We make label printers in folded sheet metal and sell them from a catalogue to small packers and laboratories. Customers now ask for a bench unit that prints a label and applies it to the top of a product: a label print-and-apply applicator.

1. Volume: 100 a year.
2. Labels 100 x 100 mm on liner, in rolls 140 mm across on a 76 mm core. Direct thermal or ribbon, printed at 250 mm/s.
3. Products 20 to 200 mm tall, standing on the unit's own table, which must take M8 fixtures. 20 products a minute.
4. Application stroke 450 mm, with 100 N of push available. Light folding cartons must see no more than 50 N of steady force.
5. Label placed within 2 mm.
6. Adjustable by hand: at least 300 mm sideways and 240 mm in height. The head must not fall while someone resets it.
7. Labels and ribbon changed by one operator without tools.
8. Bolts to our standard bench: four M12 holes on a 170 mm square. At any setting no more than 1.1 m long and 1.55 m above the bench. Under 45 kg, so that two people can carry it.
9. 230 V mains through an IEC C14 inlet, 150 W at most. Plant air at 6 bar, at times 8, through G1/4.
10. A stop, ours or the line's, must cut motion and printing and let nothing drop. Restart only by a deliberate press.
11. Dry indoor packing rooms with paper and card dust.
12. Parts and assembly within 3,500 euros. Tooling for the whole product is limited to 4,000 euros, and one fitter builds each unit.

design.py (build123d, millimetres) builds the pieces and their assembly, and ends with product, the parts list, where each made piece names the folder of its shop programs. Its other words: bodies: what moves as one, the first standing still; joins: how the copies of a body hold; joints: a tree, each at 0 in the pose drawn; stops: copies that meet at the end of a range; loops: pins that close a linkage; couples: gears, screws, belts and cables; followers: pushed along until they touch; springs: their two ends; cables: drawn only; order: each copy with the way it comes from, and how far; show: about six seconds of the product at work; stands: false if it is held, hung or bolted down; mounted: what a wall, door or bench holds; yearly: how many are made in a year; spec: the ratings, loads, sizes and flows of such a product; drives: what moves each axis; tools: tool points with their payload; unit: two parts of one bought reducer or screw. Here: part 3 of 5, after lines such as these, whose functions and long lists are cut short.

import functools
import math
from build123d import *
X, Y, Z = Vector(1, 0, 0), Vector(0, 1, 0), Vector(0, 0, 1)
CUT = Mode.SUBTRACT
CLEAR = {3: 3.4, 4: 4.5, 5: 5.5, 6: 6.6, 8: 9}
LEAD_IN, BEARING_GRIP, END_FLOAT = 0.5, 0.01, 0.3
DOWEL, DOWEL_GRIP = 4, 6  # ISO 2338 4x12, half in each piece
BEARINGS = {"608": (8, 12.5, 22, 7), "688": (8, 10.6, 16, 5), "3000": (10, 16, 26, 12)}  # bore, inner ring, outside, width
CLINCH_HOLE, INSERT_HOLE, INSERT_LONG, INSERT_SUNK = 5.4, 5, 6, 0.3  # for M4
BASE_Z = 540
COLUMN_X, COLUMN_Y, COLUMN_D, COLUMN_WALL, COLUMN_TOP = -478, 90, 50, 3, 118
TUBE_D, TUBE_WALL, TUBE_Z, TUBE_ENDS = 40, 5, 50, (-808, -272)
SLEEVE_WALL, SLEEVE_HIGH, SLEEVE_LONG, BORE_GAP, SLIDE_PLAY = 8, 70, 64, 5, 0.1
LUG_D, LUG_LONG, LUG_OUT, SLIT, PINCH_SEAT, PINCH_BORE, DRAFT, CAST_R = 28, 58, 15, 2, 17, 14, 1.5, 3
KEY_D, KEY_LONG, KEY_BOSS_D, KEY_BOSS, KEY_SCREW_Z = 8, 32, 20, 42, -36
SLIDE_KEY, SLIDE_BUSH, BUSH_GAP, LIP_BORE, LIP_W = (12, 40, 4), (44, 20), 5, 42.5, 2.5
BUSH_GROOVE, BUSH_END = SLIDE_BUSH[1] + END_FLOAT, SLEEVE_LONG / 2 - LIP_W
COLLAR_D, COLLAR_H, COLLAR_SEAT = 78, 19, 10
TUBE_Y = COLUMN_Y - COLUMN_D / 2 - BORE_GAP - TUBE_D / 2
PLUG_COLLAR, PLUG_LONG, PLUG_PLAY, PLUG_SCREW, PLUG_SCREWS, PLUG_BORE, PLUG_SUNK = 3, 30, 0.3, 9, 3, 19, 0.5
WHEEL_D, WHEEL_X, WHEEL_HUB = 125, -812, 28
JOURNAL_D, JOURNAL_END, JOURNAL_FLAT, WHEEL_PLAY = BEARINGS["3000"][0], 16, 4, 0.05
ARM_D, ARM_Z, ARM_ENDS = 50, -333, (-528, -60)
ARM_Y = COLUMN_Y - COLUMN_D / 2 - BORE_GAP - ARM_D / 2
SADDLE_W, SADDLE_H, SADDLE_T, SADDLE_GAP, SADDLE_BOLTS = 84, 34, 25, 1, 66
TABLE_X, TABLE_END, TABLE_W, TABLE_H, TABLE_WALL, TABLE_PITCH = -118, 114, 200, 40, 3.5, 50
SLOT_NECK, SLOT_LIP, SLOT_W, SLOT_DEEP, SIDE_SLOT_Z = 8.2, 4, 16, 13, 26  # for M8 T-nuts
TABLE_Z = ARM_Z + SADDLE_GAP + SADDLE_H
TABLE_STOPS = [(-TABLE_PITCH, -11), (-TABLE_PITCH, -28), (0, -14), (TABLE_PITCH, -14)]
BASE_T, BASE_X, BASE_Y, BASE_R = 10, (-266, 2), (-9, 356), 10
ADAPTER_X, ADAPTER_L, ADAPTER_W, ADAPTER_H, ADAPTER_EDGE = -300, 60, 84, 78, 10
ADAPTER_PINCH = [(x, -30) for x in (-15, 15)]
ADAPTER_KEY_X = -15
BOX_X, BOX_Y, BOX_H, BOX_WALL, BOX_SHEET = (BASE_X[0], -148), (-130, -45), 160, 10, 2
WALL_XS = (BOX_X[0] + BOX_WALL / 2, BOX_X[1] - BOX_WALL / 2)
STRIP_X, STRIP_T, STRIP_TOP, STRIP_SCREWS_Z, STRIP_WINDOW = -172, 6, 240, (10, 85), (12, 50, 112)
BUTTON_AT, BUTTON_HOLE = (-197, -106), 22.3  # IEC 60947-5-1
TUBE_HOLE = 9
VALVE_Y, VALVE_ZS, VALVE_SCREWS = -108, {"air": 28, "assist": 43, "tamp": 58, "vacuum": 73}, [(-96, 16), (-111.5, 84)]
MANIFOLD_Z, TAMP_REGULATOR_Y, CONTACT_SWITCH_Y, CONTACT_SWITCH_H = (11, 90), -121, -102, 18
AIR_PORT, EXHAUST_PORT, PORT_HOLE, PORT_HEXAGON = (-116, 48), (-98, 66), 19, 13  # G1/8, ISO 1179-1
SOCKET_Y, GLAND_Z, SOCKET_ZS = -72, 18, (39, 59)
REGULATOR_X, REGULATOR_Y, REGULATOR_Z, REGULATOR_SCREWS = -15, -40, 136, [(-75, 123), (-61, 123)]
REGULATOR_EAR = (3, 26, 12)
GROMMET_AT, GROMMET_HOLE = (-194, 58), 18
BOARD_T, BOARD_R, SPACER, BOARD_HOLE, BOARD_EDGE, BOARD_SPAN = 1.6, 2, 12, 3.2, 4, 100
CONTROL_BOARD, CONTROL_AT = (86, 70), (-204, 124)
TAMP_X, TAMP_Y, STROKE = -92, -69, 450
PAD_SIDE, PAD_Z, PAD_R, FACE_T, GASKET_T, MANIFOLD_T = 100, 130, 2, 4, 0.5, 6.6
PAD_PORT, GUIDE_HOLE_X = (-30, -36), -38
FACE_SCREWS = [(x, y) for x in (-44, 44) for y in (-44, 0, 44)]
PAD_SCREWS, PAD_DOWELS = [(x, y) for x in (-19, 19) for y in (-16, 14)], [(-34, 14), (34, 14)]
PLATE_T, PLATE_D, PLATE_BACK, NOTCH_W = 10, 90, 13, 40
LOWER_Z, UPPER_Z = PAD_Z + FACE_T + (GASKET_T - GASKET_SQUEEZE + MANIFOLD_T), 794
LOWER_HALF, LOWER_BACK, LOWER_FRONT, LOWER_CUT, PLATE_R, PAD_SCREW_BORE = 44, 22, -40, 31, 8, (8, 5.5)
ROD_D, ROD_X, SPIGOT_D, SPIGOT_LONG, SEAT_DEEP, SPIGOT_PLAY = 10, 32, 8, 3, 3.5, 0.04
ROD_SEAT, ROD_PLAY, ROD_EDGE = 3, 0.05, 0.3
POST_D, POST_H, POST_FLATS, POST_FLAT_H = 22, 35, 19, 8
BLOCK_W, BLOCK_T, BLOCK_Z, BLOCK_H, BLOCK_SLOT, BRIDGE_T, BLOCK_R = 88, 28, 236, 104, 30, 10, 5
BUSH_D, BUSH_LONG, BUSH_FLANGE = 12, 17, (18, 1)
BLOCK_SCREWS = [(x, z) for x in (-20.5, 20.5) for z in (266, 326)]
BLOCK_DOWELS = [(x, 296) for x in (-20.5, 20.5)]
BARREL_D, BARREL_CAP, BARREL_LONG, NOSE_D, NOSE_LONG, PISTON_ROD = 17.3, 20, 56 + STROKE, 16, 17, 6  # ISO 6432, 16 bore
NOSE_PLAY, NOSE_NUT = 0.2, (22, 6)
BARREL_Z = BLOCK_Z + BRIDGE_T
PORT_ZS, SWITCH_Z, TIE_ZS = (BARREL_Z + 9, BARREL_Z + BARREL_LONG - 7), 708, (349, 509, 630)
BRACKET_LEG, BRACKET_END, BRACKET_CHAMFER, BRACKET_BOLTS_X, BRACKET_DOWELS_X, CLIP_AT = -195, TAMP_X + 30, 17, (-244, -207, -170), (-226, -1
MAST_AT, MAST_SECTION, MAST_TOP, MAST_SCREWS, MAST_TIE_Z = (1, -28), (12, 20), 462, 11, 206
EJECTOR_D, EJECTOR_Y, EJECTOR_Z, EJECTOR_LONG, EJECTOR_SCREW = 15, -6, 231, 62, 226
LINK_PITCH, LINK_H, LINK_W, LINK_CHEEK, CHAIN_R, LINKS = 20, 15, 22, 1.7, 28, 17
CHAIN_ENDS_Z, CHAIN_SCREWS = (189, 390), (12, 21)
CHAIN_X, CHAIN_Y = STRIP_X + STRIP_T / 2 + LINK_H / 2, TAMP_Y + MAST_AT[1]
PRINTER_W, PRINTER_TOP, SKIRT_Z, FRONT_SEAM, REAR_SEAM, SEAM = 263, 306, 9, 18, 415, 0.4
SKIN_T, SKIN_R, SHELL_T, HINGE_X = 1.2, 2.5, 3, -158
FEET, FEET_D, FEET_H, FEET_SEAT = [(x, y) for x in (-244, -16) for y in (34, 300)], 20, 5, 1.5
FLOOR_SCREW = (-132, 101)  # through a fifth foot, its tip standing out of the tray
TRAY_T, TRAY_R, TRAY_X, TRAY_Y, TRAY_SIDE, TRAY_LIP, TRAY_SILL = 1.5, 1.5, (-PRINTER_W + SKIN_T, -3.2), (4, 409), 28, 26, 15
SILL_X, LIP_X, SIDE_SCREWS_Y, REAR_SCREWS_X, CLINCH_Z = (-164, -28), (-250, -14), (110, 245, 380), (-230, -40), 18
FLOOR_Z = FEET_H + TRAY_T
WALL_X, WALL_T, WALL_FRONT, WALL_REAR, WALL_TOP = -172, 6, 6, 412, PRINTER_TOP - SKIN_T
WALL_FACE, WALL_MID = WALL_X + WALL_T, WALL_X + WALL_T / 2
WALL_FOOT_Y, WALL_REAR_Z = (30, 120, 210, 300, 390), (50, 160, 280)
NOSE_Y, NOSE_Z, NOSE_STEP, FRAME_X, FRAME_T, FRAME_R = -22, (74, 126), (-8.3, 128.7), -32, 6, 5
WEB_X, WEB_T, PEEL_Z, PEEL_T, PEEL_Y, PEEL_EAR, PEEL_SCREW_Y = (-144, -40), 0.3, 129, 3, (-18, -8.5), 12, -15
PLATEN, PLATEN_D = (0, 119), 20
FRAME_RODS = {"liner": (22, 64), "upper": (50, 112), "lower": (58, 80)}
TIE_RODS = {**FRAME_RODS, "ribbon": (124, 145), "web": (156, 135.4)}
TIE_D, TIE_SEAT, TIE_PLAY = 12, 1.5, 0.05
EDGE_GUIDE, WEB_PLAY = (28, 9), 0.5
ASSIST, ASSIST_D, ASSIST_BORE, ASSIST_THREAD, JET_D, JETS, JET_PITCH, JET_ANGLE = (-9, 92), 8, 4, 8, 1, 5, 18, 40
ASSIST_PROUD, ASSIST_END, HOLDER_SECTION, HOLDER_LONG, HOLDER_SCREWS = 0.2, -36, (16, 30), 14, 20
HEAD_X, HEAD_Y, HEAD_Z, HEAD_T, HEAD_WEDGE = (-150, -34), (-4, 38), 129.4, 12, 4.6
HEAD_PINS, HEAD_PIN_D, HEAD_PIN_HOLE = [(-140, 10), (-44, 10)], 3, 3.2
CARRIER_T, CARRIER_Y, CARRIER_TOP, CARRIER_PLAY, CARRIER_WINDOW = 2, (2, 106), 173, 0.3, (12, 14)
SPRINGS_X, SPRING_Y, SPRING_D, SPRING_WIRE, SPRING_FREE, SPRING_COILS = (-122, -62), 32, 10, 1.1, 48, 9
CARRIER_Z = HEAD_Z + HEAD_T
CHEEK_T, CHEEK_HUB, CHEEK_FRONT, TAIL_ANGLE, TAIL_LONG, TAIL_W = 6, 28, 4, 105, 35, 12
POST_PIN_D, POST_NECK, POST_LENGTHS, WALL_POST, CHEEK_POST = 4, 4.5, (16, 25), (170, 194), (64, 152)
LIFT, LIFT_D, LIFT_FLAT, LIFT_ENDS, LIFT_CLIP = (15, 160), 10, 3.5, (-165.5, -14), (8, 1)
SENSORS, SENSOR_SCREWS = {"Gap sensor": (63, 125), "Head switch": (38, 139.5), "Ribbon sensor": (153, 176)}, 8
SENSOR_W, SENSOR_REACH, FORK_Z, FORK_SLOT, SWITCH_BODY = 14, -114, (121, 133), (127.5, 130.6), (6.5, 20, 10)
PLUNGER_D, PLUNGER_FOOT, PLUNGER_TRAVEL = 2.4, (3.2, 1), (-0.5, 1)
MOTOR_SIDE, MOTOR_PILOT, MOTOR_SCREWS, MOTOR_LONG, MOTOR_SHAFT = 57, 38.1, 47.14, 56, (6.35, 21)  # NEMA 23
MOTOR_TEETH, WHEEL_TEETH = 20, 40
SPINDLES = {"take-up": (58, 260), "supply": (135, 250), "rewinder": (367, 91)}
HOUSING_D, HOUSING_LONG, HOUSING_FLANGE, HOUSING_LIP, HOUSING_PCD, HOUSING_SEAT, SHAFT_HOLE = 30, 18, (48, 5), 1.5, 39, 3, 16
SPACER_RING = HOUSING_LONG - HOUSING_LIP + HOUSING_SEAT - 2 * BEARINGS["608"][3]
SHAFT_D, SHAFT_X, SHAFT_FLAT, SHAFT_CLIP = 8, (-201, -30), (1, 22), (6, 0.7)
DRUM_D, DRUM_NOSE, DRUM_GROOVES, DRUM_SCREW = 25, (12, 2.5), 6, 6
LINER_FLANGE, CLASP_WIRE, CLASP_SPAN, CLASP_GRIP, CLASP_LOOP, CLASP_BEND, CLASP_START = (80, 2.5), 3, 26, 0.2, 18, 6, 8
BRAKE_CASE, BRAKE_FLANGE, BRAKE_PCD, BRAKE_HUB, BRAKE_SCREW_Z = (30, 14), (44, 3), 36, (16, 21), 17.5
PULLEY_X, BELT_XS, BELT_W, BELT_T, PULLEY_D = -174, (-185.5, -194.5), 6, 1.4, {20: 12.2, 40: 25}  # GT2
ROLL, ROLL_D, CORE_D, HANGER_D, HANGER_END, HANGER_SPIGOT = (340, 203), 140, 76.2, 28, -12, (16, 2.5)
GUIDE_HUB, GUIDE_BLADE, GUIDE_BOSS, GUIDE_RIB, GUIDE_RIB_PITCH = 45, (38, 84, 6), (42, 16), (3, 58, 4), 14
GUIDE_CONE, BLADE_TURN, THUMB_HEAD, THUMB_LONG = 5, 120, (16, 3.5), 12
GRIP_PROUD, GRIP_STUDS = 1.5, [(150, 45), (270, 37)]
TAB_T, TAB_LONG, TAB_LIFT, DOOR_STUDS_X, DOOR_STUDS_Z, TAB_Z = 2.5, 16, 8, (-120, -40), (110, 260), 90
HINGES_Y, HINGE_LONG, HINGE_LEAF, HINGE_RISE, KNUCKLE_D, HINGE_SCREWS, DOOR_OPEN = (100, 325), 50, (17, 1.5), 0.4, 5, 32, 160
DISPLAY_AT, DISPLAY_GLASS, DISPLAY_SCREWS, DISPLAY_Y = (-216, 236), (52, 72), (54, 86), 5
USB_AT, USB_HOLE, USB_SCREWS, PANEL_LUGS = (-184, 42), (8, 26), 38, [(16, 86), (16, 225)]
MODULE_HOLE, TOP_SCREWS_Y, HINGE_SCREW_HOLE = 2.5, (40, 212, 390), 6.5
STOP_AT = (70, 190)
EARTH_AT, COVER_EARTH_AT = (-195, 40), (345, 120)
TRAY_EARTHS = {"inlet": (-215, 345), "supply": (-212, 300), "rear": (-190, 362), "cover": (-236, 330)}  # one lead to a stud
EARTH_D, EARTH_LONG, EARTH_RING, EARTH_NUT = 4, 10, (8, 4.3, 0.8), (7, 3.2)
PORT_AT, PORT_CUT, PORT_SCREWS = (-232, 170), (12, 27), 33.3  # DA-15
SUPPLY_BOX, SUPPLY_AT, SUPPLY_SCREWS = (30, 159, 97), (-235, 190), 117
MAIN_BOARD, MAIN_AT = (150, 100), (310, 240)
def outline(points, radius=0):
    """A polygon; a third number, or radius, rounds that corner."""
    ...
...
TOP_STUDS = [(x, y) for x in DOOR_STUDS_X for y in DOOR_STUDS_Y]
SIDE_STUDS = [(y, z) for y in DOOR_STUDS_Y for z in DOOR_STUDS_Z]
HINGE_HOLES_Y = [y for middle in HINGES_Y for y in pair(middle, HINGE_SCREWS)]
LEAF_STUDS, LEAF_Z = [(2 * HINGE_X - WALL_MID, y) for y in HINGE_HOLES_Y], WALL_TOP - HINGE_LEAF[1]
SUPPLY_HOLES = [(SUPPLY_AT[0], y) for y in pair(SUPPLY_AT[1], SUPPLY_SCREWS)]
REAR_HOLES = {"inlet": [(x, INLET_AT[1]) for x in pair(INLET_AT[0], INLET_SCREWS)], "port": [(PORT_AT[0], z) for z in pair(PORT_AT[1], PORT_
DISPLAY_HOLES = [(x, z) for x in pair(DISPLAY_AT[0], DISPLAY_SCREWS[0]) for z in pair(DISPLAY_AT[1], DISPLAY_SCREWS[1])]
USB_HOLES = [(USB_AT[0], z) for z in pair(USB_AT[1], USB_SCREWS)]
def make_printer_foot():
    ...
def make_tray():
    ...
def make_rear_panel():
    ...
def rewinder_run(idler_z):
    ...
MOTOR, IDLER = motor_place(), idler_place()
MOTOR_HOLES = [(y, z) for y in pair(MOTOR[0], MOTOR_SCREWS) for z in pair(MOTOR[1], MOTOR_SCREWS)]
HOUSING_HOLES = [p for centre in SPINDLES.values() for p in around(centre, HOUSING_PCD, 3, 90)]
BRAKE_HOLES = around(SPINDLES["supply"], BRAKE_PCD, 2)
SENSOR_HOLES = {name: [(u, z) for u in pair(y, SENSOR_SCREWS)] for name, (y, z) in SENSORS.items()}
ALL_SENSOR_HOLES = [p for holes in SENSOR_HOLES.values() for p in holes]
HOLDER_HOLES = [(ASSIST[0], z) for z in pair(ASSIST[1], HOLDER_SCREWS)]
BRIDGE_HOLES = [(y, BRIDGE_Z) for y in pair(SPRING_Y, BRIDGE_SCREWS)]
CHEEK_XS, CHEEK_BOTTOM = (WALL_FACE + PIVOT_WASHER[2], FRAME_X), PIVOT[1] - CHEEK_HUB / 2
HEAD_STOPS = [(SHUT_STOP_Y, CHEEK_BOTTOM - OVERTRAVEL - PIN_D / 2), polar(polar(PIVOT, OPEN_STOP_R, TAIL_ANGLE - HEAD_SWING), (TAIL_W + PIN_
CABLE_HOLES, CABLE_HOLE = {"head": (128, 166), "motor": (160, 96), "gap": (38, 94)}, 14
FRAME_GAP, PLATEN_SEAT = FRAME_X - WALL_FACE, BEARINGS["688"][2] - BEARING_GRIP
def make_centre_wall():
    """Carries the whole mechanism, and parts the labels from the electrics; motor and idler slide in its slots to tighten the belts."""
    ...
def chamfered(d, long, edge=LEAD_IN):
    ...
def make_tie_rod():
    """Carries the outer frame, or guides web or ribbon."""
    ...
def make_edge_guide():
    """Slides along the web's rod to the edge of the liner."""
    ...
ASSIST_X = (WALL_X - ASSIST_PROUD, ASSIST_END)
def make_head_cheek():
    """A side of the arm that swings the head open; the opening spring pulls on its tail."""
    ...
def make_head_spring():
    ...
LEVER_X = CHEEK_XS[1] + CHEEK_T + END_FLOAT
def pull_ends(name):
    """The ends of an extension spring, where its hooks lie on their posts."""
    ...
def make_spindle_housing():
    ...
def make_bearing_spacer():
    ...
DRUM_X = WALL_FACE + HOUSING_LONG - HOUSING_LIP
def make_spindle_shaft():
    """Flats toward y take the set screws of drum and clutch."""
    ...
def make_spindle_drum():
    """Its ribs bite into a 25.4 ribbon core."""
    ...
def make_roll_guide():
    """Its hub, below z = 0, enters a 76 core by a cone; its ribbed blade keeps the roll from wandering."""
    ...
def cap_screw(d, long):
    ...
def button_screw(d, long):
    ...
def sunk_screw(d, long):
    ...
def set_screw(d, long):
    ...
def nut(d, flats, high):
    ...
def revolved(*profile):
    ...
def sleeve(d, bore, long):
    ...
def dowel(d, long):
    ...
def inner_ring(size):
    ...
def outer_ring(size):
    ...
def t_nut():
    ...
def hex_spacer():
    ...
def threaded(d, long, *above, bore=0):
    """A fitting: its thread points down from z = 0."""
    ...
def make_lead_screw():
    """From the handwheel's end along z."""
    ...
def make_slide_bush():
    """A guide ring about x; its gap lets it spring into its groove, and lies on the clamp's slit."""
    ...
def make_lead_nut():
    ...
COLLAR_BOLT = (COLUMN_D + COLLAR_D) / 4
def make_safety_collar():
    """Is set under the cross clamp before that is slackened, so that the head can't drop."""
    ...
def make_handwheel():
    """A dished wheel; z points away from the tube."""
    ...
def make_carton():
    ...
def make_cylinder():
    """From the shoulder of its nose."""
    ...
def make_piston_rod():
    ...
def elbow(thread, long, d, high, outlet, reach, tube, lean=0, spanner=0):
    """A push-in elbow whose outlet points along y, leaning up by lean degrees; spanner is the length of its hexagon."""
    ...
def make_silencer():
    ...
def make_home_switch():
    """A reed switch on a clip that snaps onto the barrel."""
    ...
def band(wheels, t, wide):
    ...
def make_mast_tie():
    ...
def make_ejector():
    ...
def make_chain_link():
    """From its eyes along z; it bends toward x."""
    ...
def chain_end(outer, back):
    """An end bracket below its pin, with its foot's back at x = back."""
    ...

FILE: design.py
def chain_pins(drop):
    """The chain's pins, from the fixed one, when the pad has gone down so far."""
    def laid(rise):
        def on_path(s):
            turn = min(max(s - rise, 0) / CHAIN_R, math.pi)
            return CHAIN_R * (1 - math.cos(turn)), min(s, rise) + CHAIN_R * math.sin(turn) - max(s - rise - math.pi * CHAIN_R, 0)
        pins, s = [(0, 0)], 0
        for _ in range(LINKS):
            s = halve(s, s + 1.3 * LINK_PITCH, lambda m: math.dist(on_path(m), pins[-1]) < LINK_PITCH)
            pins.append(on_path(s))
        return pins

    return laid(halve(0, LINKS * LINK_PITCH, lambda rise: laid(rise)[-1][1] < CHAIN_ENDS_Z[1] - CHAIN_ENDS_Z[0] - drop))


@functools.cache
def chain_bends(drop):
    pins = chain_pins(drop)
    leans = [0] + [math.degrees(math.atan2(abs(b[0] - a[0]), b[1] - a[1])) for a, b in zip(pins, pins[1:])]
    return [b - a for a, b in zip(leans, leans[1:])]


VALVE_OUTLETS = {"assist": (-106, VALVE_ZS["assist"], 4), "down": (-114, VALVE_ZS["tamp"], 4), "up": (-101, VALVE_ZS["tamp"], 4), "vacuum": (-99, VALVE_ZS["vacuum"], 6)}


def make_valve_bank():
    """Four valves on their manifold, from the wall's inside along x; the tamp's regulator and pressure switch stand on top."""
    with BuildPart() as bank:
        block((0, 16), pair(VALVE_Y, 40), MANIFOLD_Z)
        for z in VALVE_ZS.values():
            block((16, 38), (VALVE_Y - 18, VALVE_Y + 42), pair(z, 13))
        turned([(0, 0), (13, 0), (13, 14), (10, 14), (10, 24), (0, 24)], [(8, TAMP_REGULATOR_Y, MANIFOLD_Z[1])])
        rod(13, CONTACT_SWITCH_H, [(8, CONTACT_SWITCH_Y, MANIFOLD_Z[1])])
        for y, z, tube in VALVE_OUTLETS.values():
            ring(tube + 5, tube, 7, [(38, y, z)], X)
        drill(on_x(0, VALVE_SCREWS), X, CLEAR[4], 16)
        drill(on_x(0, [AIR_PORT, EXHAUST_PORT]), X, 9.7, 9)
    return bank.part


def make_regulator():
    """From the wall's outside along -x. Its bracket sets it behind the sockets, so that the bowl drains and unscrews freely."""
    with BuildPart() as regulator:
        centre, (t, long, high), front = (REGULATOR_X, REGULATOR_Y), REGULATOR_EAR, REGULATOR_Y - 15
        block(pair(REGULATOR_X, 30), pair(REGULATOR_Y, 30), (REGULATOR_Z - 15, REGULATOR_Z + 9))
        block((-t, 0), (front - long, front), pair(REGULATOR_SCREWS[0][1], high))
        turned([(0, -66), (8, -66), (8, -60), (20, -56), (26, -48), (26, 0), (20, 0), (20, 19), (0, 19)], [(*centre, REGULATOR_Z)])
        rod(14, 27, [(*centre, REGULATOR_Z)], -Y)
        rod(17, 23, [(*centre, REGULATOR_Z)], Y)
        drill([(centre[0], REGULATOR_Y - 27, REGULATOR_Z)], Y, 8, 12)
        drill([(centre[0], REGULATOR_Y + 23, REGULATOR_Z)], -Y, 13.2, 10)
        drill(on_x(0, REGULATOR_SCREWS), -X, CLEAR[4], t)
    return regulator.part


def make_tube_clip():
    with BuildPart() as clip:
        block(pair(0, 11), (0, 1), (-14, 6))
        ring(12, 10, 11, [(-5.5, 6, -14)], X)
        drill([(0, 0, 0)], Y, CLEAR[5], 1)
    return clip.part


def hinge_leaf(side):
    """About the pin, along y; the leaf lies under the sheet, toward that side of x."""
    long, (wide, t), top = HINGE_LONG, HINGE_LEAF, -HINGE_RISE - SKIN_T
    knuckles = [(-long / 2, -long / 4), (long / 4, long / 2)] if side < 0 else [(0.1 - long / 4, long / 4 - 0.1)]
    with BuildPart() as leaf:
        block((side * (KNUCKLE_D / 2 + 0.5), side * wide), pair(0, long), (top - t, top))
        for y0, y1 in knuckles:
            rod(KNUCKLE_D, y1 - y0, [(0, y0, 0)], Y)
            block((0, side * KNUCKLE_D), (y0, y1), (top - t, top))
        rod(2.5 + 0.05 * (side > 0), long, [(0, -long / 2, 0)], Y, Mode.ADD if side < 0 else CUT)
        drill([(side * (HINGE_X - WALL_MID), y, top) for y in pair(0, HINGE_SCREWS)], -Z, CLEAR[3], t)
    return leaf.part


def make_platen():
    """From the centre wall's face along z."""
    with BuildPart() as platen:
        start, end, shoulder = SHAFT_X[0] - WALL_FACE, FRAME_GAP + FRAME_T, BEARINGS["688"][1] - 0.2
        near, far = HEAD_X[0] - WALL_FACE, HEAD_X[1] - WALL_FACE - 2
        turned([(0, start), (SHAFT_D, start), (SHAFT_D, 0), (shoulder, 0), (shoulder, near), (PLATEN_D, near), (PLATEN_D, far), (shoulder, far), (shoulder, FRAME_GAP - END_FLOAT), (SHAFT_D, FRAME_GAP - END_FLOAT), (SHAFT_D, end), (0, end)])
        block(pair(0, SHAFT_D), (SHAFT_D / 2 - SHAFT_FLAT[0], SHAFT_D), (start, start + SHAFT_FLAT[1] + 4), CUT)
    return platen.part


def make_printhead():
    """Its dot line lies over the platen; two pins locate it in the carrier."""
    (front, back), dots = HEAD_Y, PLATEN[0]
    with BuildPart() as head:
        prism(outline([(front, HEAD_Z + 1.5), (dots - 2, HEAD_Z), (dots + 4, HEAD_Z), (back, HEAD_Z + HEAD_WEDGE), (back, CARRIER_Z), (dots, CARRIER_Z), (front, HEAD_Z + 3.5)]), "x", *HEAD_X)
        turned(chamfered(HEAD_PIN_D, 2 * CARRIER_T), on_z(CARRIER_Z - LEAD_IN, HEAD_PINS))
        drill([(x, SPRING_Y, CARRIER_Z) for x in SPRINGS_X], -Z, 3, 7)
    return head.part


def make_gap_sensor():
    """A fork: its lamp shines through the liner, between the labels."""
    ys = pair(SENSORS["Gap sensor"][0], SENSOR_W)
    with BuildPart() as sensor:
        block((WALL_FACE, SENSOR_REACH), ys, FORK_Z)
        throat, (low, high) = WEB_X[0] - WEB_PLAY, FORK_SLOT
        prism(outline([(throat, low), (SENSOR_REACH - 4, low), (SENSOR_REACH, low - 3), (SENSOR_REACH, high + 1), (SENSOR_REACH - 4, high), (throat, high)]), "y", *ys, CUT)
        drill(on_x(WALL_FACE, SENSOR_HOLES["Gap sensor"]), X, 3, 8)
    return sensor.part


def make_ribbon_sensor():
    y, z = SENSORS["Ribbon sensor"]
    with BuildPart() as sensor:
        block((WALL_FACE, SENSOR_REACH - SENSOR_W), pair(y, SENSOR_W), pair(z, 12))
        drill(on_x(WALL_FACE, SENSOR_HOLES["Ribbon sensor"]), X, 3, 8)
    return sensor.part


PLUNGER_AT = (CHEEK_XS[0] + PLUNGER_D / 2, *SENSORS["Head switch"])


def make_head_switch():
    at, (t, long, high), (foot_d, foot_t), (low, out) = SENSORS["Head switch"], SWITCH_BODY, PLUNGER_FOOT, PLUNGER_TRAVEL
    with BuildPart() as switch:
        block((WALL_FACE, WALL_FACE + t), pair(at[0], long), pair(at[1], high))
        turned([(0, low), (foot_d + 0.2, low), (foot_d + 0.2, foot_t + out), (PLUNGER_D + 0.1, foot_t + out), (PLUNGER_D + 0.1, high), (0, high)], [PLUNGER_AT], mode=CUT)
        drill(on_x(WALL_FACE, SENSOR_HOLES["Head switch"]), X, 3, t)
    return switch.part


def make_switch_plunger():
    """The cheek of the shut head keeps it pressed in."""
    with BuildPart() as plunger:
        rod(*PLUNGER_FOOT)
        rod(PLUNGER_D, CHEEK_BOTTOM - PLUNGER_AT[2])
    return plunger.part


MOTOR_TAPS = [(u, v, 0) for u in pair(0, MOTOR_SCREWS) for v in pair(0, MOTOR_SCREWS)]


def make_feed_motor():
    """Its face is z = 0; the shaft points to -z."""
    with BuildPart() as motor:
        prism(rectangle(MOTOR_SIDE, MOTOR_SIDE, radius=4), "z", 0, MOTOR_LONG)
        rod(MOTOR_PILOT, 1.6, way=-Z)
        for u, v, _ in MOTOR_TAPS:
            prism(rectangle(16, 16, (u * 1.13, v * 1.13), 4), "z", 8, MOTOR_LONG, CUT)
        drill(MOTOR_TAPS, Z, 4, 8)
        turned([(0, -1.6), (MOTOR_SHAFT[0] + 0.05, -1.6), (MOTOR_SHAFT[0] + 0.05, 10), (30.4, 10), (30.4, 44.2), (0, 44.2)], mode=CUT)
    return motor.part


def make_motor_rotor():
    d, long = MOTOR_SHAFT
    with BuildPart() as rotor:
        turned([(0, -long), (d, -long), (d, 10.1), (30, 10.1), (30, 44.1), (0, 44.1)])
        block(pair(0, d), (d / 2 - 0.5, d), (-long, -6), CUT)
    return rotor.part


PULLEY_SCREW = 3.5


@functools.cache
def pulley(teeth, bore, hub, tracks):
    """A GT2 pulley from its hub along z, without its teeth"""
    d, flange = PULLEY_D[teeth], PULLEY_D[teeth] + 4.5
    middles = [PULLEY_X - x for x in tracks]
    profile = [(bore, 0), (hub, 0), (hub, middles[0] - 4.5), (flange, middles[0] - 4.5)]
    for z in middles:
        profile += [(flange, z - 3.5), (d, z - 3.5), (d, z + 3.5), (flange, z + 3.5)]
    with BuildPart() as wheel:
        turned([*profile, (flange, middles[-1] + 4.5), (bore, middles[-1] + 4.5)])
        drill([(0, hub / 2, PULLEY_SCREW)], -Y, 3, hub / 2)
    return wheel.part


IDLER_TRACK = WALL_X - BELT_XS[1]


def make_idler_post():
    """From the centre wall's back along z."""
    near, far = pair(IDLER_TRACK, 9.4)
    with BuildPart() as post:
        turned([(0, 0), (14, 0), (14, near), (SHAFT_D, near), (SHAFT_D, far), (12, far), (12, far + 2), (0, far + 2)])
        drill([(0, 0, 0)], Z, 6, 12)
    return post.part


def make_idler_wheel():
    """Without its teeth"""
    d, bore, z = PULLEY_D[WHEEL_TEETH], SHAFT_D + 0.05, IDLER_TRACK
    return revolved((bore, z - 4.5), (d + 4.5, z - 4.5), (d + 4.5, z - 3.5), (d, z - 3.5), (d, z + 3.5), (d + 4.5, z + 3.5), (d + 4.5, z + 4.5), (bore, z + 4.5))


def make_supply_brake():
    """From the centre wall's back along z."""
    with BuildPart() as case:
        ring(BRAKE_FLANGE[0], BRAKE_HUB[0] + 0.05, BRAKE_FLANGE[1])
        ring(BRAKE_CASE[0], BRAKE_HUB[0] + 0.05, BRAKE_CASE[1])
        drill(on_z(0, around((0, 0), BRAKE_PCD, 2)), Z, CLEAR[3], BRAKE_FLANGE[1])
    return case.part


def make_brake_hub():
    d, end = BRAKE_HUB
    with BuildPart() as hub:
        ring(d, SHAFT_D, end - 1, [(0, 0, 1)])
        drill([(0, d / 2, BRAKE_SCREW_Z)], -Y, 3, d / 2)
    return hub.part


BELTS = {
    "Platen belt": ((MOTOR, PULLEY_D[MOTOR_TEETH] / 2), (PLATEN, PULLEY_D[WHEEL_TEETH] / 2)),
    "Rewinder belt": tuple((at, PULLEY_D[WHEEL_TEETH] / 2) for at in rewinder_run(IDLER[1])),
}


def make_label_web():
    """Off the roll, over the platen and round the peel edge; the liner goes back to the rewinder."""
    gap, rewinder = 0.05, SPINDLES["rewinder"]
    wheels = [(ROLL, -1, ROLL_D / 2), (TIE_RODS["web"], -1, TIE_D / 2), ((PEEL_Y[0], PEEL_Z), 1, 0), ((PEEL_Y[0], PEEL_Z - PEEL_T), 1, 0), (TIE_RODS["liner"], 1, TIE_D / 2), (rewinder, 1, (CLASP_SPAN + CLASP_WIRE) / 2)]
    sides = []
    for left in (0, 1):
        radii = [sense * (r + gap) + (WEB_T * (1 - left) if sense > 0 else -WEB_T * left) for _, sense, r in wheels]
        runs = [tangent(a[0], ra, b[0], rb) for a, ra, b, rb in zip(wheels, radii, wheels[1:], radii[1:])]
        runs.append((Vector(around(rewinder, 2 * radii[-1], 1, 50)[0]), None))
        outer_turn = [Vector(around(ROLL, -2 * radii[0], 1, angle)[0]) for angle in (240, 90)]
        edges = [Edge.make_three_point_arc(*outer_turn, runs[0][0])]
        for (start, end), (onward, _), (centre, _, _), r in zip(runs, runs[1:], wheels[1:], radii[1:]):
            crown = Vector(centre) + (end + onward - 2 * Vector(centre)).normalized() * abs(r)
            edges += [Edge.make_line(start, end), Edge.make_three_point_arc(end, crown, onward)]
        sides.append(edges)
    ends = [Edge.make_line(sides[0][k] @ t, sides[1][k] @ t) for k, t in ((0, 0), (-1, 1))]
    with BuildPart() as web:
        prism(Face(Wire(sides[0] + sides[1] + ends)), "x", *WEB_X)
    return web.part


def make_power_supply():
    w, long, high = SUPPLY_BOX
    with BuildPart() as supply:
        block(pair(0, w), pair(0, long), (0, high))
        drill([(0, y, 0) for y in pair(0, SUPPLY_SCREWS)], Z, 3, 6)
    return supply.part

def panel_socket(face, flange, holes, deep, d=3):
    """Its flange lies behind the panel, from y = 0 toward -y; its face stands through the cut-out."""
    with BuildPart() as socket:
        prism(rectangle(*flange, radius=2), "y", -5, 0)
        prism(rectangle(*(v - 0.6 for v in face), radius=1), "y", -deep, TRAY_T + 1.5)
        prism(rectangle(face[0] - 4, min(face[1] - 4, 22), radius=1), "y", -4, TRAY_T + 1.5, CUT)
        drill(on_y(0, holes), -Y, d, 5)
    return socket.part


def make_link_plug():
    """From the rear panel's outside along y."""
    with BuildPart() as plug:
        prism(rectangle(PORT_CUT[0] - 4, 22, radius=1), "y", -4, 4)
        prism(outline([(4, -20), (16, -20), (36, -6), (36, 6), (16, 20), (4, 20)], 2), "x", -7.5, 7.5)
    return plug.part


def make_display():
    with BuildPart() as display:
        prism(rectangle(*(v + 7 for v in DISPLAY_SCREWS), radius=2), "y", 0, BOARD_T)
        prism(rectangle(*DISPLAY_GLASS, radius=2), "y", -6, 0)
        drill([(u, 0, v) for u in pair(0, DISPLAY_SCREWS[0]) for v in pair(0, DISPLAY_SCREWS[1])], Y, MODULE_HOLE, BOARD_T)
    return display.part


def make_usb_socket():
    with BuildPart() as socket:
        prism(rectangle(12, USB_SCREWS + 7, radius=2), "y", 0, BOARD_T)
        prism(rectangle(*(v - 0.6 for v in USB_HOLE), radius=1), "y", -7, 12)
        for z in pair(0, 12.6):
            block(pair(0, 5), (-7, 2), pair(z, 11), CUT)
        drill([(0, 0, z) for z in pair(0, USB_SCREWS)], Y, MODULE_HOLE, BOARD_T)
    return socket.part


# ---- Places
HEAD = Pos(0, 0, BASE_Z)
TAMP = HEAD * Pos(TAMP_X, TAMP_Y, 0)
CLAMP, LOW_CLAMP = HEAD * Pos(COLUMN_X, COLUMN_Y, TUBE_Z), HEAD * Pos(COLUMN_X, COLUMN_Y, ARM_Z)
TABLE = HEAD * Pos(TABLE_X, TABLE_END, TABLE_Z)
ADAPTER = HEAD * Pos(ADAPTER_X, TUBE_Y, 0)
CARRIAGE_Z, TUBE_AXIS = LOWER_Z + PLATE_T, (TUBE_Y, TUBE_Z)
FRAME_OUT, BOX_TOP, BOX_INSIDE = FRAME_X + FRAME_T, BOX_H + BOX_SHEET, BOX_X[0] + BOX_WALL
EJECTOR_AT = (MAST_AT[0] - MAST_SECTION[0] / 2 - EJECTOR_D / 2, MAST_AT[1] + EJECTOR_Y)
MAST_FACE = TAMP_X + MAST_AT[0] - MAST_SECTION[0] / 2
PINS = [(CHAIN_X + x, CHAIN_Y, CHAIN_ENDS_Z[0] + z) for x, z in chain_pins(0)]
LEANS = [sum(chain_bends(0)[:k + 1]) for k in range(LINKS)]
SWITCH_TURN, PAD_FITTING_TURN, AIR_LEAN = 30, -65, 25


def rightward(x, at):
    """A place on the head whose z points along x, with its y up."""
    return HEAD * Plane((x, *at), x_dir=Y, z_dir=X).location


def leftward(x, at):
    return HEAD * Plane((x, *at), x_dir=-Y, z_dir=-X).location


def facing(datum, way, points):
    return [datum * seat(p, way) for p in points]


def pinch_bolts(datum, bore):
    _, arm_bolt, column_bolt = clamp_axes(bore)
    return [datum * seat((0, arm_bolt, PINCH_SEAT), Z), datum * seat((PINCH_SEAT, column_bolt, 0), X)]


def on_flat(place, height, flat, long):
    """A set screw that comes along -y onto a shaft's flat."""
    return place * seat((0, flat + long, height), Y)


def pull_place(name):
    a, b = pull_ends(name)
    return HEAD * seat(a, b - a)


SADDLES_X = pair(TABLE_X, TABLE_PITCH)
SADDLE_POINTS = [(x, y) for x in SADDLES_X for y in pair(ARM_Y, SADDLE_BOLTS)]
TUBE_BEARINGS = [rightward(x, TUBE_AXIS) for x in (TUBE_ENDS[0] + PLUG_SEAT, TUBE_ENDS[1] - PLUG_LONG)]
PLATEN_BEARINGS = [leftward(WALL_FACE, PLATEN), rightward(FRAME_X, PLATEN)]
SPINDLE_BEARINGS = [rightward(x, at) for at in SPINDLES.values() for x in (DRUM_X - BEARINGS["608"][3], WALL_FACE - HOUSING_SEAT)]
CONTROL_PLACE = HEAD * Plane((CONTROL_AT[0], BRACKET_Y[0] - SPACER, CONTROL_AT[1]), x_dir=X, z_dir=-Y).location
MAIN_PLACE = leftward(WALL_X - SPACER, MAIN_AT)
BOARD_POSTS = [place * Pos(*p) for place, size in ((CONTROL_PLACE, CONTROL_BOARD), (MAIN_PLACE, MAIN_BOARD)) for p in board_holes(size)]
CLUTCHES = [leftward(PULLEY_X, SPINDLES[name]) for name in ("take-up", "rewinder")]
BRAKE_PLACE, IDLER_PLACE, HOLDER_PLACE = leftward(WALL_X, SPINDLES["supply"]), leftward(WALL_X, IDLER), rightward(WALL_FACE, ASSIST)
LEVER_PLACE, WHEEL_PLACE = rightward(LEVER_X, LIFT), leftward(WHEEL_X, TUBE_AXIS)
COLLAR_PLACE, STOP_PLACE = CLAMP * Pos(0, 0, -(SLEEVE_HIGH + COLLAR_H) / 2), leftward(-PRINTER_W, STOP_AT)
HINGES = [HEAD * Pos(HINGE_X, y, PRINTER_TOP + HINGE_RISE) for y in HINGES_Y]
GUIDES = [at * Rot(Z=-BLADE_TURN) for at in (leftward(WEB_X[0] - WEB_PLAY, ROLL), rightward(WEB_X[1] + WEB_PLAY, ROLL))]
EDGE_GUIDES = [leftward(WEB_X[0] - WEB_PLAY, TIE_RODS["web"]), rightward(WEB_X[1] + WEB_PLAY, TIE_RODS["web"])]
THUMB_SEATS = [(at, GUIDE_BOSS[1] - 5, GUIDE_BOSS[0], HANGER_D) for at in GUIDES] + [(at, EDGE_GUIDE[1] / 2, EDGE_GUIDE[0], TIE_D) for at in EDGE_GUIDES]
AIR_ELBOW = leftward(BOX_INSIDE, AIR_PORT) * Rot(Z=-AIR_LEAN)
ASSIST_ELBOW = leftward(ASSIST_X[0], ASSIST) * Rot(Z=180)
PAD_FITTING = TAMP * Pos(*PAD_PORT, LOWER_Z) * Rot(Z=PAD_FITTING_TURN)
SHAFT_FLAT_AT = SHAFT_D / 2 - SHAFT_FLAT[0]
EARTH_STUDS = [HEAD * seat((EARTH_AT[0], WALL_REAR + TRAY_T, EARTH_AT[1]), -Y), *(HEAD * Pos(*at, FEET_H) for at in TRAY_EARTHS.values()), rightward(-PRINTER_W, COVER_EARTH_AT)]
EARTH_FACES, EARTH_STEP = [at * Pos(0, 0, t) for at, t in zip(EARTH_STUDS, [TRAY_T] * (1 + len(TRAY_EARTHS)) + [SKIN_T])], EARTH_RING[2] + EARTH_NUT[1]

places = {
    "Tube cap": [HEAD * Pos(COLUMN_X, COLUMN_Y, COLUMN_TOP), leftward(ARM_ENDS[0], (ARM_Y, ARM_Z)), rightward(ARM_ENDS[1], (ARM_Y, ARM_Z))],
    "Pinch bolt": pinch_bolts(CLAMP, TUBE_D) + pinch_bolts(LOW_CLAMP, ARM_D),
    "Slide bush": [HEAD * Pos(x, *TUBE_AXIS) for x in pair(COLUMN_X, 2 * BUSH_END - SLIDE_BUSH[1])],
    "Saddle": [HEAD * Pos(x, ARM_Y, ARM_Z) * Rot(X=turn) for turn in (0, 180) for x in SADDLES_X],
    "Saddle bolt": facing(HEAD, -Z, on_z(ARM_Z - SADDLE_GAP - SADDLE_H, SADDLE_POINTS)),
    "T-nut": [HEAD * Pos(*p, TABLE_Z + SLOT_LIP) * Rot(X=180) for p in SADDLE_POINTS] + [TABLE * Pos(*p, TABLE_H - SLOT_LIP) for p in TABLE_STOPS],
    "Table screw": facing(TABLE, Z, on_z(TABLE_H, TABLE_STOPS)),
    "End plug": [rightward(TUBE_ENDS[0], TUBE_AXIS), leftward(TUBE_ENDS[1], TUBE_AXIS) * Rot(Z=180)],
    "Plug screw": [HEAD * seat(Vector(TUBE_ENDS[0] + x, *TUBE_AXIS) + out * (TUBE_D / 2 - PLUG_SUNK), out) for x in PLUG_SCREWS_X for out in PLUG_WAYS],
    "Screw inner ring": TUBE_BEARINGS,
    "Screw outer ring": TUBE_BEARINGS,
    "Adapter screw": facing(HEAD, -Z, on_z(-BASE_T, BASE_BOLTS[8])),
    "Adapter bolt": facing(ADAPTER, Z, on_z(TUBE_Z + PINCH_SEAT, ADAPTER_PINCH)),
    "Base screw": facing(HEAD, -Z, on_z(-BASE_T, BASE_BOLTS[4])),
    "Bracket screw": facing(HEAD, -Z, on_z(-BASE_T, BASE_BOLTS[5])),
    "Back screw": facing(HEAD, Y, on_y(BOX_Y[1], BACK_SCREWS)),
    "Button nut": [HEAD * Pos(*BUTTON_AT, BOX_H - 6), rightward(SKIN_T - PRINTER_W, STOP_AT)],
    "Strip foot screw": facing(HEAD, -Z, on_z(-BASE_T, BASE_BOLTS[3])),
    "Base dowel": facing(HEAD, Z, on_z(-DOWEL_GRIP, BASE_DOWELS)),
    "Cover screw": facing(HEAD, -Y, on_y(BOX_Y[0] - BOX_SHEET, COVER_SCREWS[:4])),
    "Strip screw": facing(HEAD, -Y, on_y(BOX_Y[0] - BOX_SHEET, COVER_SCREWS[4:])),
    "Lid screw": facing(HEAD, Z, on_z(BOX_TOP, LID_SCREWS)),
    "Valve screw": facing(HEAD, X, on_x(BOX_INSIDE + 16, VALVE_SCREWS)),
    "Regulator screw": facing(HEAD, -X, on_x(BOX_X[0] - REGULATOR_EAR[0], REGULATOR_SCREWS)),
    "Signal socket": [leftward(BOX_X[0], (SOCKET_Y, z)) for z in SOCKET_ZS],
    "Board spacer": [at * Pos(0, 0, -SPACER) for at in BOARD_POSTS],
    "Board screw": [at * Pos(0, 0, BOARD_T) for at in BOARD_POSTS],
    "Guide bush": facing(TAMP, Z, on_z(BLOCK_Z, RODS)) + facing(TAMP, -Z, on_z(BLOCK_Z + BLOCK_H, RODS)),
    "Block screw": facing(TAMP, Y, on_y(BOX_Y[1] - TAMP_Y, BLOCK_SCREWS)),
    "Block dowel": facing(TAMP, Y, on_y(BLOCK_T / 2 - DOWEL_GRIP, BLOCK_DOWELS)),
    "Barrel tie": [TAMP * Pos(0, 0, z) for z in TIE_ZS],
    "Guide rod": facing(TAMP, Z, on_z(CARRIAGE_Z - ROD_SEAT, RODS)),
    "Cushion": facing(TAMP, -Z, on_z(UPPER_Z, RODS)),
    "Rod screw": facing(TAMP, -Z, on_z(LOWER_Z, RODS + [(0, 0)])) + facing(TAMP, Z, on_z(UPPER_Z + PLATE_T, RODS)),
    "Mast screw": facing(TAMP, -Z, on_z(LOWER_Z, MAST_HOLES)),
    "Pad screw": facing(TAMP, Z, on_z(CARRIAGE_Z - PAD_SCREW_BORE[1], PAD_SCREWS)),
    "Pad dowel": facing(TAMP, Z, on_z(LOWER_Z - DOWEL_GRIP, PAD_DOWELS)),
    "Face screw": facing(TAMP, -Z, on_z(PAD_Z, FACE_SCREWS)),
    "Chain link": [HEAD * Pos(*pin) * Rot(Y=lean) for pin, lean in zip(PINS, LEANS)],
    "Chain screw": [HEAD * seat((x, CHAIN_Y, z - down), way) for x, z, way in ((CHAIN_X - LINK_H / 2 + 2.5, CHAIN_ENDS_Z[0], X), (MAST_FACE - 2.5, CHAIN_ENDS_Z[1], -X)) for down in CHAIN_SCREWS],
    "Printer foot": facing(HEAD, Z, on_z(-FEET_SEAT, [*FEET, FLOOR_SCREW])),
    "Foot screw": facing(HEAD, Z, on_z(FLOOR_Z, FEET)),
    "Clinch nut": facing(HEAD, X, [(TRAY_X[0] + TRAY_T, y, CLINCH_Z) for y in SIDE_SCREWS_Y]) + facing(HEAD, -Y, [(x, WALL_REAR - TRAY_T, CLINCH_Z) for x in REAR_SCREWS_X]) + [HEAD * Pos(*FLOOR_SCREW, FLOOR_Z)],
    "Case screw": facing(HEAD, -X, [(-PRINTER_W, y, CLINCH_Z) for y in SIDE_SCREWS_Y]) + facing(HEAD, Y, [(x, WALL_REAR + TRAY_T, CLINCH_Z) for x in REAR_SCREWS_X]),
    "Wall screw": facing(HEAD, -Z, [(WALL_MID, y, FEET_H) for y in WALL_FOOT_Y]) + facing(HEAD, Y, [(WALL_MID, WALL_REAR + TRAY_T, z) for z in WALL_REAR_Z]),
    "Supply screw": facing(HEAD, -Z, on_z(FEET_H, SUPPLY_HOLES)),
    "Socket screw": facing(HEAD, Y, on_y(WALL_REAR + TRAY_T, [p for holes in REAR_HOLES.values() for p in holes])),
    "Earth stud": EARTH_STUDS,
    "Earth washer": EARTH_FACES,
    "Earth nut": [at * Pos(0, 0, EARTH_RING[2] + k * EARTH_STEP) for at in EARTH_FACES for k in (0, 1)],
    "Earth terminal": [at * Pos(0, 0, EARTH_STEP) for at in EARTH_FACES],
    "Wall grommet": [leftward(WALL_X, at) for at in CABLE_HOLES.values()],
    "Panel insert": facing(HEAD, X, on_x(WALL_X, PANEL_LUGS)),
    "Drum insert": [on_flat(rightward(SHAFT_X[1], at), -DRUM_SCREW, DRUM_D / 2, -INSERT_SUNK) for at in SPINDLES.values()],
    "Guide insert": [on_flat(at, height, d / 2, -INSERT_SUNK) for at, height, d, _ in THUMB_SEATS],
    "Panel screw": facing(HEAD, X, on_x(WALL_FACE, PANEL_LUGS)),
    "Display screw": facing(HEAD, Y, on_y(DISPLAY_Y + BOARD_T, DISPLAY_HOLES + USB_HOLES)),
    "Fixed leaf": HINGES,
    "Door leaf": HINGES,
    "Hinge screw": facing(HEAD, Z, [(WALL_MID, y, WALL_TOP) for y in HINGE_HOLES_Y]),
    "Top screw": facing(HEAD, Z, [(WALL_MID, y, PRINTER_TOP) for y in TOP_SCREWS_Y]),
    "Door stud": facing(HEAD, -Z, on_z(PRINTER_TOP, TOP_STUDS)) + facing(HEAD, -X, on_x(0, SIDE_STUDS + GRIP_STUDS)) + facing(HEAD, -Z, on_z(PRINTER_TOP, LEAF_STUDS)),
    "Door nut": facing(HEAD, -Z, on_z(WALL_TOP - TAB_T, TOP_STUDS)) + facing(HEAD, -X, on_x(-SKIN_T - TAB_T, SIDE_STUDS) + on_x(TRAY_X[1], GRIP_STUDS)) + facing(HEAD, -Z, on_z(LEAF_Z, LEAF_STUDS)),
    "Tie rod": [rightward(WALL_FACE - TIE_SEAT, at) for at in TIE_RODS.values()],
    "Tie screw": facing(HEAD, -X, on_x(WALL_X, TIE_RODS.values())) + facing(HEAD, X, on_x(FRAME_OUT, FRAME_RODS.values())),
    "Platen inner ring": PLATEN_BEARINGS,
    "Platen outer ring": PLATEN_BEARINGS,
    "Peel screw": facing(HEAD, Z, [(x, PEEL_SCREW_Y, PEEL_Z) for x in (WALL_MID, FRAME_X + FRAME_T / 2)]),
    "Head screw": facing(HEAD, Z, [(x, SPRING_Y, CARRIER_Z + CARRIER_T) for x in SPRINGS_X]),
    "Head spring": facing(HEAD, Z, [(x, SPRING_Y, CARRIER_Z + CARRIER_T) for x in SPRINGS_X]),
    "Head cheek": [HEAD * Pos(x, 0, 0) for x in CHEEK_XS],
    "Bridge screw": facing(HEAD, -X, on_x(CHEEK_XS[0], BRIDGE_HOLES)) + facing(HEAD, X, on_x(CHEEK_XS[1] + CHEEK_T, BRIDGE_HOLES)),
    "Stop pin": facing(HEAD, X, on_x(WALL_X, HEAD_STOPS)),
    "Spring post": [rightward(WALL_X, WALL_POST), rightward(CHEEK_XS[1], CHEEK_POST)],
    "Holder screw": facing(HEAD, X, on_x(WALL_FACE + HOLDER_LONG, HOLDER_HOLES)),
    "Brake screw": facing(HEAD, -X, on_x(WALL_X - BRAKE_FLANGE[1], BRAKE_HOLES)),
    "Sensor screw": facing(HEAD, -X, on_x(WALL_X, ALL_SENSOR_HOLES)),
    "Motor washer": facing(HEAD, -X, on_x(WALL_X, MOTOR_HOLES)),
    "Motor screw": facing(HEAD, -X, on_x(WALL_X - 0.8, MOTOR_HOLES)),
    "Spindle housing": [rightward(WALL_FACE, at) for at in SPINDLES.values()],
    "Housing screw": facing(HEAD, X, on_x(WALL_FACE + HOUSING_FLANGE[1], HOUSING_HOLES)),
    "Spindle inner ring": SPINDLE_BEARINGS,
    "Spindle outer ring": SPINDLE_BEARINGS,
    "Bearing spacer": [rightward(DRUM_X - BEARINGS["608"][3] - SPACER_RING, at) for at in SPINDLES.values()],
    "Spindle shaft": [rightward(SHAFT_X[0], at) for at in SPINDLES.values()],
    "Spindle clip": [leftward(WALL_FACE - HOUSING_SEAT, at) for at in SPINDLES.values()],
    "Spindle drum": [rightward(DRUM_X, SPINDLES[name]) for name in ("take-up", "supply")],
    "Drum screw": [on_flat(rightward(SHAFT_X[1], at), -DRUM_SCREW, SHAFT_FLAT_AT, 8) for at in SPINDLES.values()],
    "Pulley screw": [on_flat(at, PULLEY_SCREW, SHAFT_FLAT_AT, 5) for at in (*CLUTCHES, leftward(PULLEY_X, PLATEN))] + [on_flat(leftward(PULLEY_X, MOTOR), PULLEY_SCREW, MOTOR_SHAFT[0] / 2 - 0.5, 5), on_flat(BRAKE_PLACE, BRAKE_SCREW_Z, SHAFT_FLAT_AT, 5)],
    "Roll guide": GUIDES,
    "Edge guide": EDGE_GUIDES,
    "Guide screw": [on_flat(at, height, d / 2, THUMB_LONG) for at, height, _, d in THUMB_SEATS],
}

if __name__ == "__main__":
    cap, saddle, plug, guide_rod, cushion, foot = make_tube_cap(), make_saddle(), make_end_plug(), make_guide_rod(), make_cushion(), make_printer_foot()
    tie_rod, spring, housing, spacer, shaft, drum = make_tie_rod(), make_head_spring(), make_spindle_housing(), make_bearing_spacer(), make_spindle_shaft(), make_spindle_drum()
    roll_guide, edge_guide, cheek, fixed_leaf, door_leaf = make_roll_guide(), make_edge_guide(), make_head_cheek(), hinge_leaf(-1), hinge_leaf(1)
    button, thumb_screw = threaded(22, 36, (29.5, 0), (29.5, 5), (27, 7)), threaded(4, THUMB_LONG, (THUMB_HEAD[0], 0), THUMB_HEAD)
    bush = revolved((ROD_D + 0.06, -BUSH_FLANGE[1]), (BUSH_FLANGE[0], -BUSH_FLANGE[1]), (BUSH_FLANGE[0], 0), (BUSH_D, 0), (BUSH_D, BUSH_LONG - BUSH_FLANGE[1]), (ROD_D + 0.06, BUSH_LONG - BUSH_FLANGE[1]))
    clinch_nut = threaded(CLINCH_HOLE, 0.9, (7.9, 0), (7.9, 2), bore=4)
    insert = revolved((4, -INSERT_LONG), (INSERT_HOLE, -INSERT_LONG), (INSERT_HOLE, 0), (4, 0))
    assembly = Compound(children=[
        Pos(COLUMN_X, COLUMN_Y, 0) * make_foot_plate(),  # Foot plate-1
        Pos(COLUMN_X, COLUMN_Y, 0) * make_column(),  # Column-1
        *[at * cap for at in places["Tube cap"]],  # Tube cap
        LOW_CLAMP * make_table_clamp(),  # Table clamp-1
        COLLAR_PLACE * make_safety_collar(),  # Safety collar-1
        COLLAR_PLACE * seat((COLLAR_SEAT, COLLAR_BOLT, 0), X) * cap_screw(8, 25),  # Collar screw-1
        CLAMP * make_cross_clamp(),  # Cross clamp-1
        *[at * make_slide_bush() for at in places["Slide bush"]],  # Slide bush
        *[at * cap_screw(8, 40) for at in places["Pinch bolt"]],  # Pinch bolt
        rightward(ARM_ENDS[0], (ARM_Y, ARM_Z)) * make_table_arm(),  # Table arm-1
        *[at * saddle for at in places["Saddle"]],  # Saddle
        *[at * cap_screw(8, 80) for at in places["Saddle bolt"]],  # Saddle bolt
        TABLE * make_table(),  # Table-1
        *[at * t_nut() for at in places["T-nut"]],  # T-nut
        *[at * cap_screw(8, 12) for at in places["Table screw"]],  # Table screw
        TAMP * Pos(0, -7, TABLE_Z + TABLE_H) * make_carton(),  # Carton-1
        HEAD * Pos(TUBE_ENDS[0], *TUBE_AXIS) * make_cross_tube(),  # Cross tube-1
        *[at * plug for at in places["End plug"]],  # End plug
        *[at * sunk_screw(4, 10) for at in places["Plug screw"]],  # Plug screw
        *[at * inner_ring("3000") for at in places["Screw inner ring"]],  # Screw inner ring
        *[at * outer_ring("3000") for at in places["Screw outer ring"]],  # Screw outer ring
        rightward(WHEEL_X - WHEEL_HUB, TUBE_AXIS) * make_lead_screw(),  # Lead screw-1
        HEAD * Pos(COLUMN_X, *TUBE_AXIS) * make_lead_nut(),  # Lead nut-1
        HEAD * Pos(COLUMN_X, TUBE_Y, TUBE_Z - KEY_BOSS) * revolved((0, 10), (5, 10), (5, 0), (KEY_D, 0), (KEY_D, KEY_LONG - 0.8), (KEY_D - 1.6, KEY_LONG), (0, KEY_LONG)),  # Key pin-1
        HEAD * seat((COLUMN_X + KEY_D / 2 + 6, TUBE_Y, TUBE_Z + KEY_SCREW_Z), X) * set_screw(5, 6),  # Key screw-1
        HEAD * Pos(COLUMN_X, TUBE_Y, TUBE_Z - TUBE_D / 2 + TUBE_WALL - SLIDE_KEY[2]) * make_slide_key(),  # Slide key-1
        WHEEL_PLACE * make_handwheel(),  # Handwheel-1
        on_flat(WHEEL_PLACE, 7, JOURNAL_FLAT, 10) * set_screw(5, 10),  # Wheel screw-1
        ADAPTER * make_stand_adapter(),  # Stand adapter-1
        *[at * sunk_screw(8, 25) for at in places["Adapter screw"]],  # Adapter screw
        *[at * cap_screw(8, 30) for at in places["Adapter bolt"]],  # Adapter bolt
        ADAPTER * Pos(ADAPTER_KEY_X, 0, ADAPTER_H) * set_screw(6, 12),  # Adapter key-1
        HEAD * make_base_plate(),  # Base plate-1
        *[at * sunk_screw(4, 20) for at in places["Base screw"]],  # Base screw
        *[at * sunk_screw(5, 20) for at in places["Bracket screw"]],  # Bracket screw
        *[at * sunk_screw(3, 16) for at in places["Strip foot screw"]],  # Strip foot screw
        *[at * dowel(DOWEL, 2 * DOWEL_GRIP) for at in places["Base dowel"]],  # Base dowel
        HEAD * Pos(WALL_XS[0], 0, 0) * make_outer_wall(),  # Outer wall-1
        HEAD * Pos(WALL_XS[1], 0, 0) * make_inner_wall(),  # Inner wall-1
        HEAD * make_tamp_bracket(),  # Tamp bracket-1
        *[at * button_screw(4, 20) for at in places["Back screw"]],  # Back screw
        HEAD * make_box_cover(),  # Box cover-1
        HEAD * make_box_lid(),  # Box lid-1
        HEAD * Pos(STRIP_X, 0, 0) * make_chain_strip(),  # Chain strip-1
        *[at * button_screw(4, 10) for at in places["Cover screw"]],  # Cover screw
        *[at * cap_screw(3, 8) for at in places["Strip screw"]],  # Strip screw
        *[at * button_screw(3, 8) for at in places["Lid screw"]],  # Lid screw
        HEAD * Pos(*BUTTON_AT, BOX_TOP) * button,  # Start button-1
        HEAD * Pos(*BUTTON_AT, BOX_TOP + 7) * revolved((0, 0), (26, 0), (26, 4), (22, 6.5), (0, 7.5)),  # Button cap-1
        STOP_PLACE * button,  # Stop button-1
        STOP_PLACE * Pos(0, 0, 7) * revolved((0, 0), (20, 0), (20, 10), (40, 14), (40, 20), (30, 24), (0, 25)),  # Stop cap-1
        *[at * nut(22, 26, 6) for at in places["Button nut"]],  # Button nut
        HEAD * Pos(BOX_INSIDE, 0, 0) * make_valve_bank(),  # Valve bank-1
        *[at * cap_screw(4, 25) for at in places["Valve screw"]],  # Valve screw
        AIR_ELBOW * elbow(9.7, 6, 12.6, 27, 20.5, 24, 8, spanner=14),  # Air elbow-1
        leftward(BOX_INSIDE, EXHAUST_PORT) * make_silencer(),  # Silencer-1
        HEAD * Pos(BOX_X[0], 0, 0) * make_regulator(),  # Filter regulator-1
        *[at * cap_screw(4, 12) for at in places["Regulator screw"]],  # Regulator screw
        *[at * threaded(12, 10, (16, 0), (16, 4), (14.5, 4), (14.5, 13), (12, 13), (12, 5), bore=8) for at in places["Signal socket"]],  # Signal socket
        places["Signal socket"][1] * Pos(0, 0, 13) * threaded(12, 7, (15, 0), (15, 10), (12, 16)),  # Bridging plug-1
        leftward(BOX_X[0], (SOCKET_Y, GLAND_Z)) * threaded(12, 8, (16.8, 0), (16.8, 3.5), (12, 3.5), (12, 5.5), (16.7, 5.5), (16.7, 16), (12, 22), bore=6),  # Cable gland-1
        HEAD * seat((GROMMET_AT[0], BOX_Y[1], GROMMET_AT[1]), Y) * threaded(GROMMET_HOLE, BOX_WALL, (22, 0), (22, 1.5), bore=15),  # Grommet-1
        HEAD * Pos(CHAIN_X, CHAIN_Y, BOX_TOP) * threaded(TUBE_HOLE, BOX_SHEET, (10.6, 0), (10.6, 0.8), bore=6.6),  # Lid grommet-1
        CONTROL_PLACE * make_control_board(),  # Control board-1
        *[at * hex_spacer() for at in places["Board spacer"]],  # Board spacer
        *[at * button_screw(3, 6) for at in places["Board screw"]],  # Board screw

        TAMP * Pos(0, 0, BLOCK_Z) * make_guide_block(),  # Guide block-1
        *[at * bush for at in places["Guide bush"]],  # Guide bush
        *[at * sunk_screw(5, 20) for at in places["Block screw"]],  # Block screw
        *[at * dowel(DOWEL, 2 * DOWEL_GRIP) for at in places["Block dowel"]],  # Block dowel
        TAMP * Pos(0, 0, BARREL_Z) * make_cylinder(),  # Cylinder-1
        TAMP * Pos(0, 0, BARREL_Z) * make_piston_rod(),  # Piston rod-1
        TAMP * Pos(0, 0, BLOCK_Z - NOSE_NUT[1]) * nut(NOSE_D, *NOSE_NUT),  # Nose nut-1
        TAMP * seat((0, BARREL_CAP / 2, PORT_ZS[0]), Y) * threaded(5, 4, (9, 0), (9, 18), (7, 18), (7, 20), bore=4),  # Cylinder fitting-1
        TAMP * Pos(0, BARREL_CAP / 2, PORT_ZS[1]) * Rot(X=-90) * elbow(5, 4, 8, 9, 4.5, 12, 4),  # Cylinder elbow-1
        TAMP * Pos(0, 0, SWITCH_Z) * Rot(Z=SWITCH_TURN) * make_home_switch(),  # Home switch-1
        *[at * band((((0, 0), BARREL_D / 2), ((1.6, 9.2), 4.4)), 1, 2.5) for at in places["Barrel tie"]],  # Barrel tie
        HEAD * Pos(CLIP_AT[0], BOX_Y[1], CLIP_AT[1]) * make_tube_clip(),  # Tube clip-1
        HEAD * seat((CLIP_AT[0], BOX_Y[1] + 1, CLIP_AT[1]), Y) * button_screw(5, 10),  # Clip screw-1
        TAMP * Pos(0, 0, LOWER_Z) * make_lower_plate(),  # Lower plate-1
        TAMP * Pos(0, 0, UPPER_Z) * make_upper_plate(),  # Upper plate-1
        *[at * guide_rod for at in places["Guide rod"]],  # Guide rod
        *[at * cushion for at in places["Cushion"]],  # Cushion
        *[at * sunk_screw(5, 16) for at in places["Rod screw"]],  # Rod screw
        TAMP * Pos(0, 0, CARRIAGE_Z) * make_coupling_post(),  # Coupling post-1
        TAMP * Pos(0, 0, CARRIAGE_Z + POST_H) * nut(6, 10, 3),  # Lock nut-1
        TAMP * Pos(*MAST_AT, CARRIAGE_Z) * make_chain_mast(),  # Chain mast-1
        *[at * sunk_screw(4, 20) for at in places["Mast screw"]],  # Mast screw
        TAMP * Pos(0, 0, LOWER_Z - MANIFOLD_T) * make_pad_manifold(),  # Pad manifold-1
        TAMP * Pos(0, 0, PAD_Z + FACE_T) * make_pad_gasket(),  # Pad gasket-1
        TAMP * Pos(0, 0, PAD_Z) * make_pad_face(),  # Pad face-1
        *[at * sunk_screw(3, 10) for at in places["Face screw"]],  # Face screw
        *[at * cap_screw(4, 10) for at in places["Pad screw"]],  # Pad screw
        *[at * dowel(DOWEL, 2 * DOWEL_GRIP) for at in places["Pad dowel"]],  # Pad dowel
        PAD_FITTING * elbow(5, 4, 10, 12, 8, 15, 6, 50),  # Pad fitting-1
        TAMP * Pos(*EJECTOR_AT, EJECTOR_Z) * make_ejector(),  # Ejector-1
        TAMP * Pos(*EJECTOR_AT, EJECTOR_Z + EJECTOR_LONG) * sleeve(11, 6, 4),  # Ejector collet-1
        HEAD * seat((MAST_FACE - 2, CHAIN_Y + EJECTOR_Y, EJECTOR_SCREW), -X) * button_screw(3, 8),  # Ejector screw-1
        TAMP * Pos(*MAST_AT, MAST_TIE_Z) * make_mast_tie(),  # Mast tie-1
        HEAD * Pos(*PINS[0]) * chain_end(False, -LINK_H / 2),  # Chain anchor-1
        HEAD * Pos(*PINS[-1]) * chain_end(True, MAST_FACE - PINS[-1][0]),  # Chain end-1
        *[at * make_chain_link() for at in places["Chain link"]],  # Chain link
        *[at * sunk_screw(3, 8) for at in places["Chain screw"]],  # Chain screw
        HEAD * make_tray(),  # Tray-1
        *[at * foot for at in places["Printer foot"]],  # Printer foot
        *[at * button_screw(5, 16) for at in places["Foot screw"]],  # Foot screw
        HEAD * seat((*FLOOR_SCREW, -BASE_T), -Z) * sunk_screw(4, 30),  # Floor screw-1
        *[at * clinch_nut for at in places["Clinch nut"]],  # Clinch nut
        *[at * button_screw(4, 6) for at in places["Case screw"]],  # Case screw
        HEAD * make_centre_wall(),  # Centre wall-1
        *[at * button_screw(3, 8) for at in places["Wall screw"]],  # Wall screw
        *[at * threaded(CABLE_HOLE, WALL_T, (18, 0), (18, 1.5), bore=11) for at in places["Wall grommet"]],  # Wall grommet
        HEAD * make_rear_panel(),  # Rear panel-1
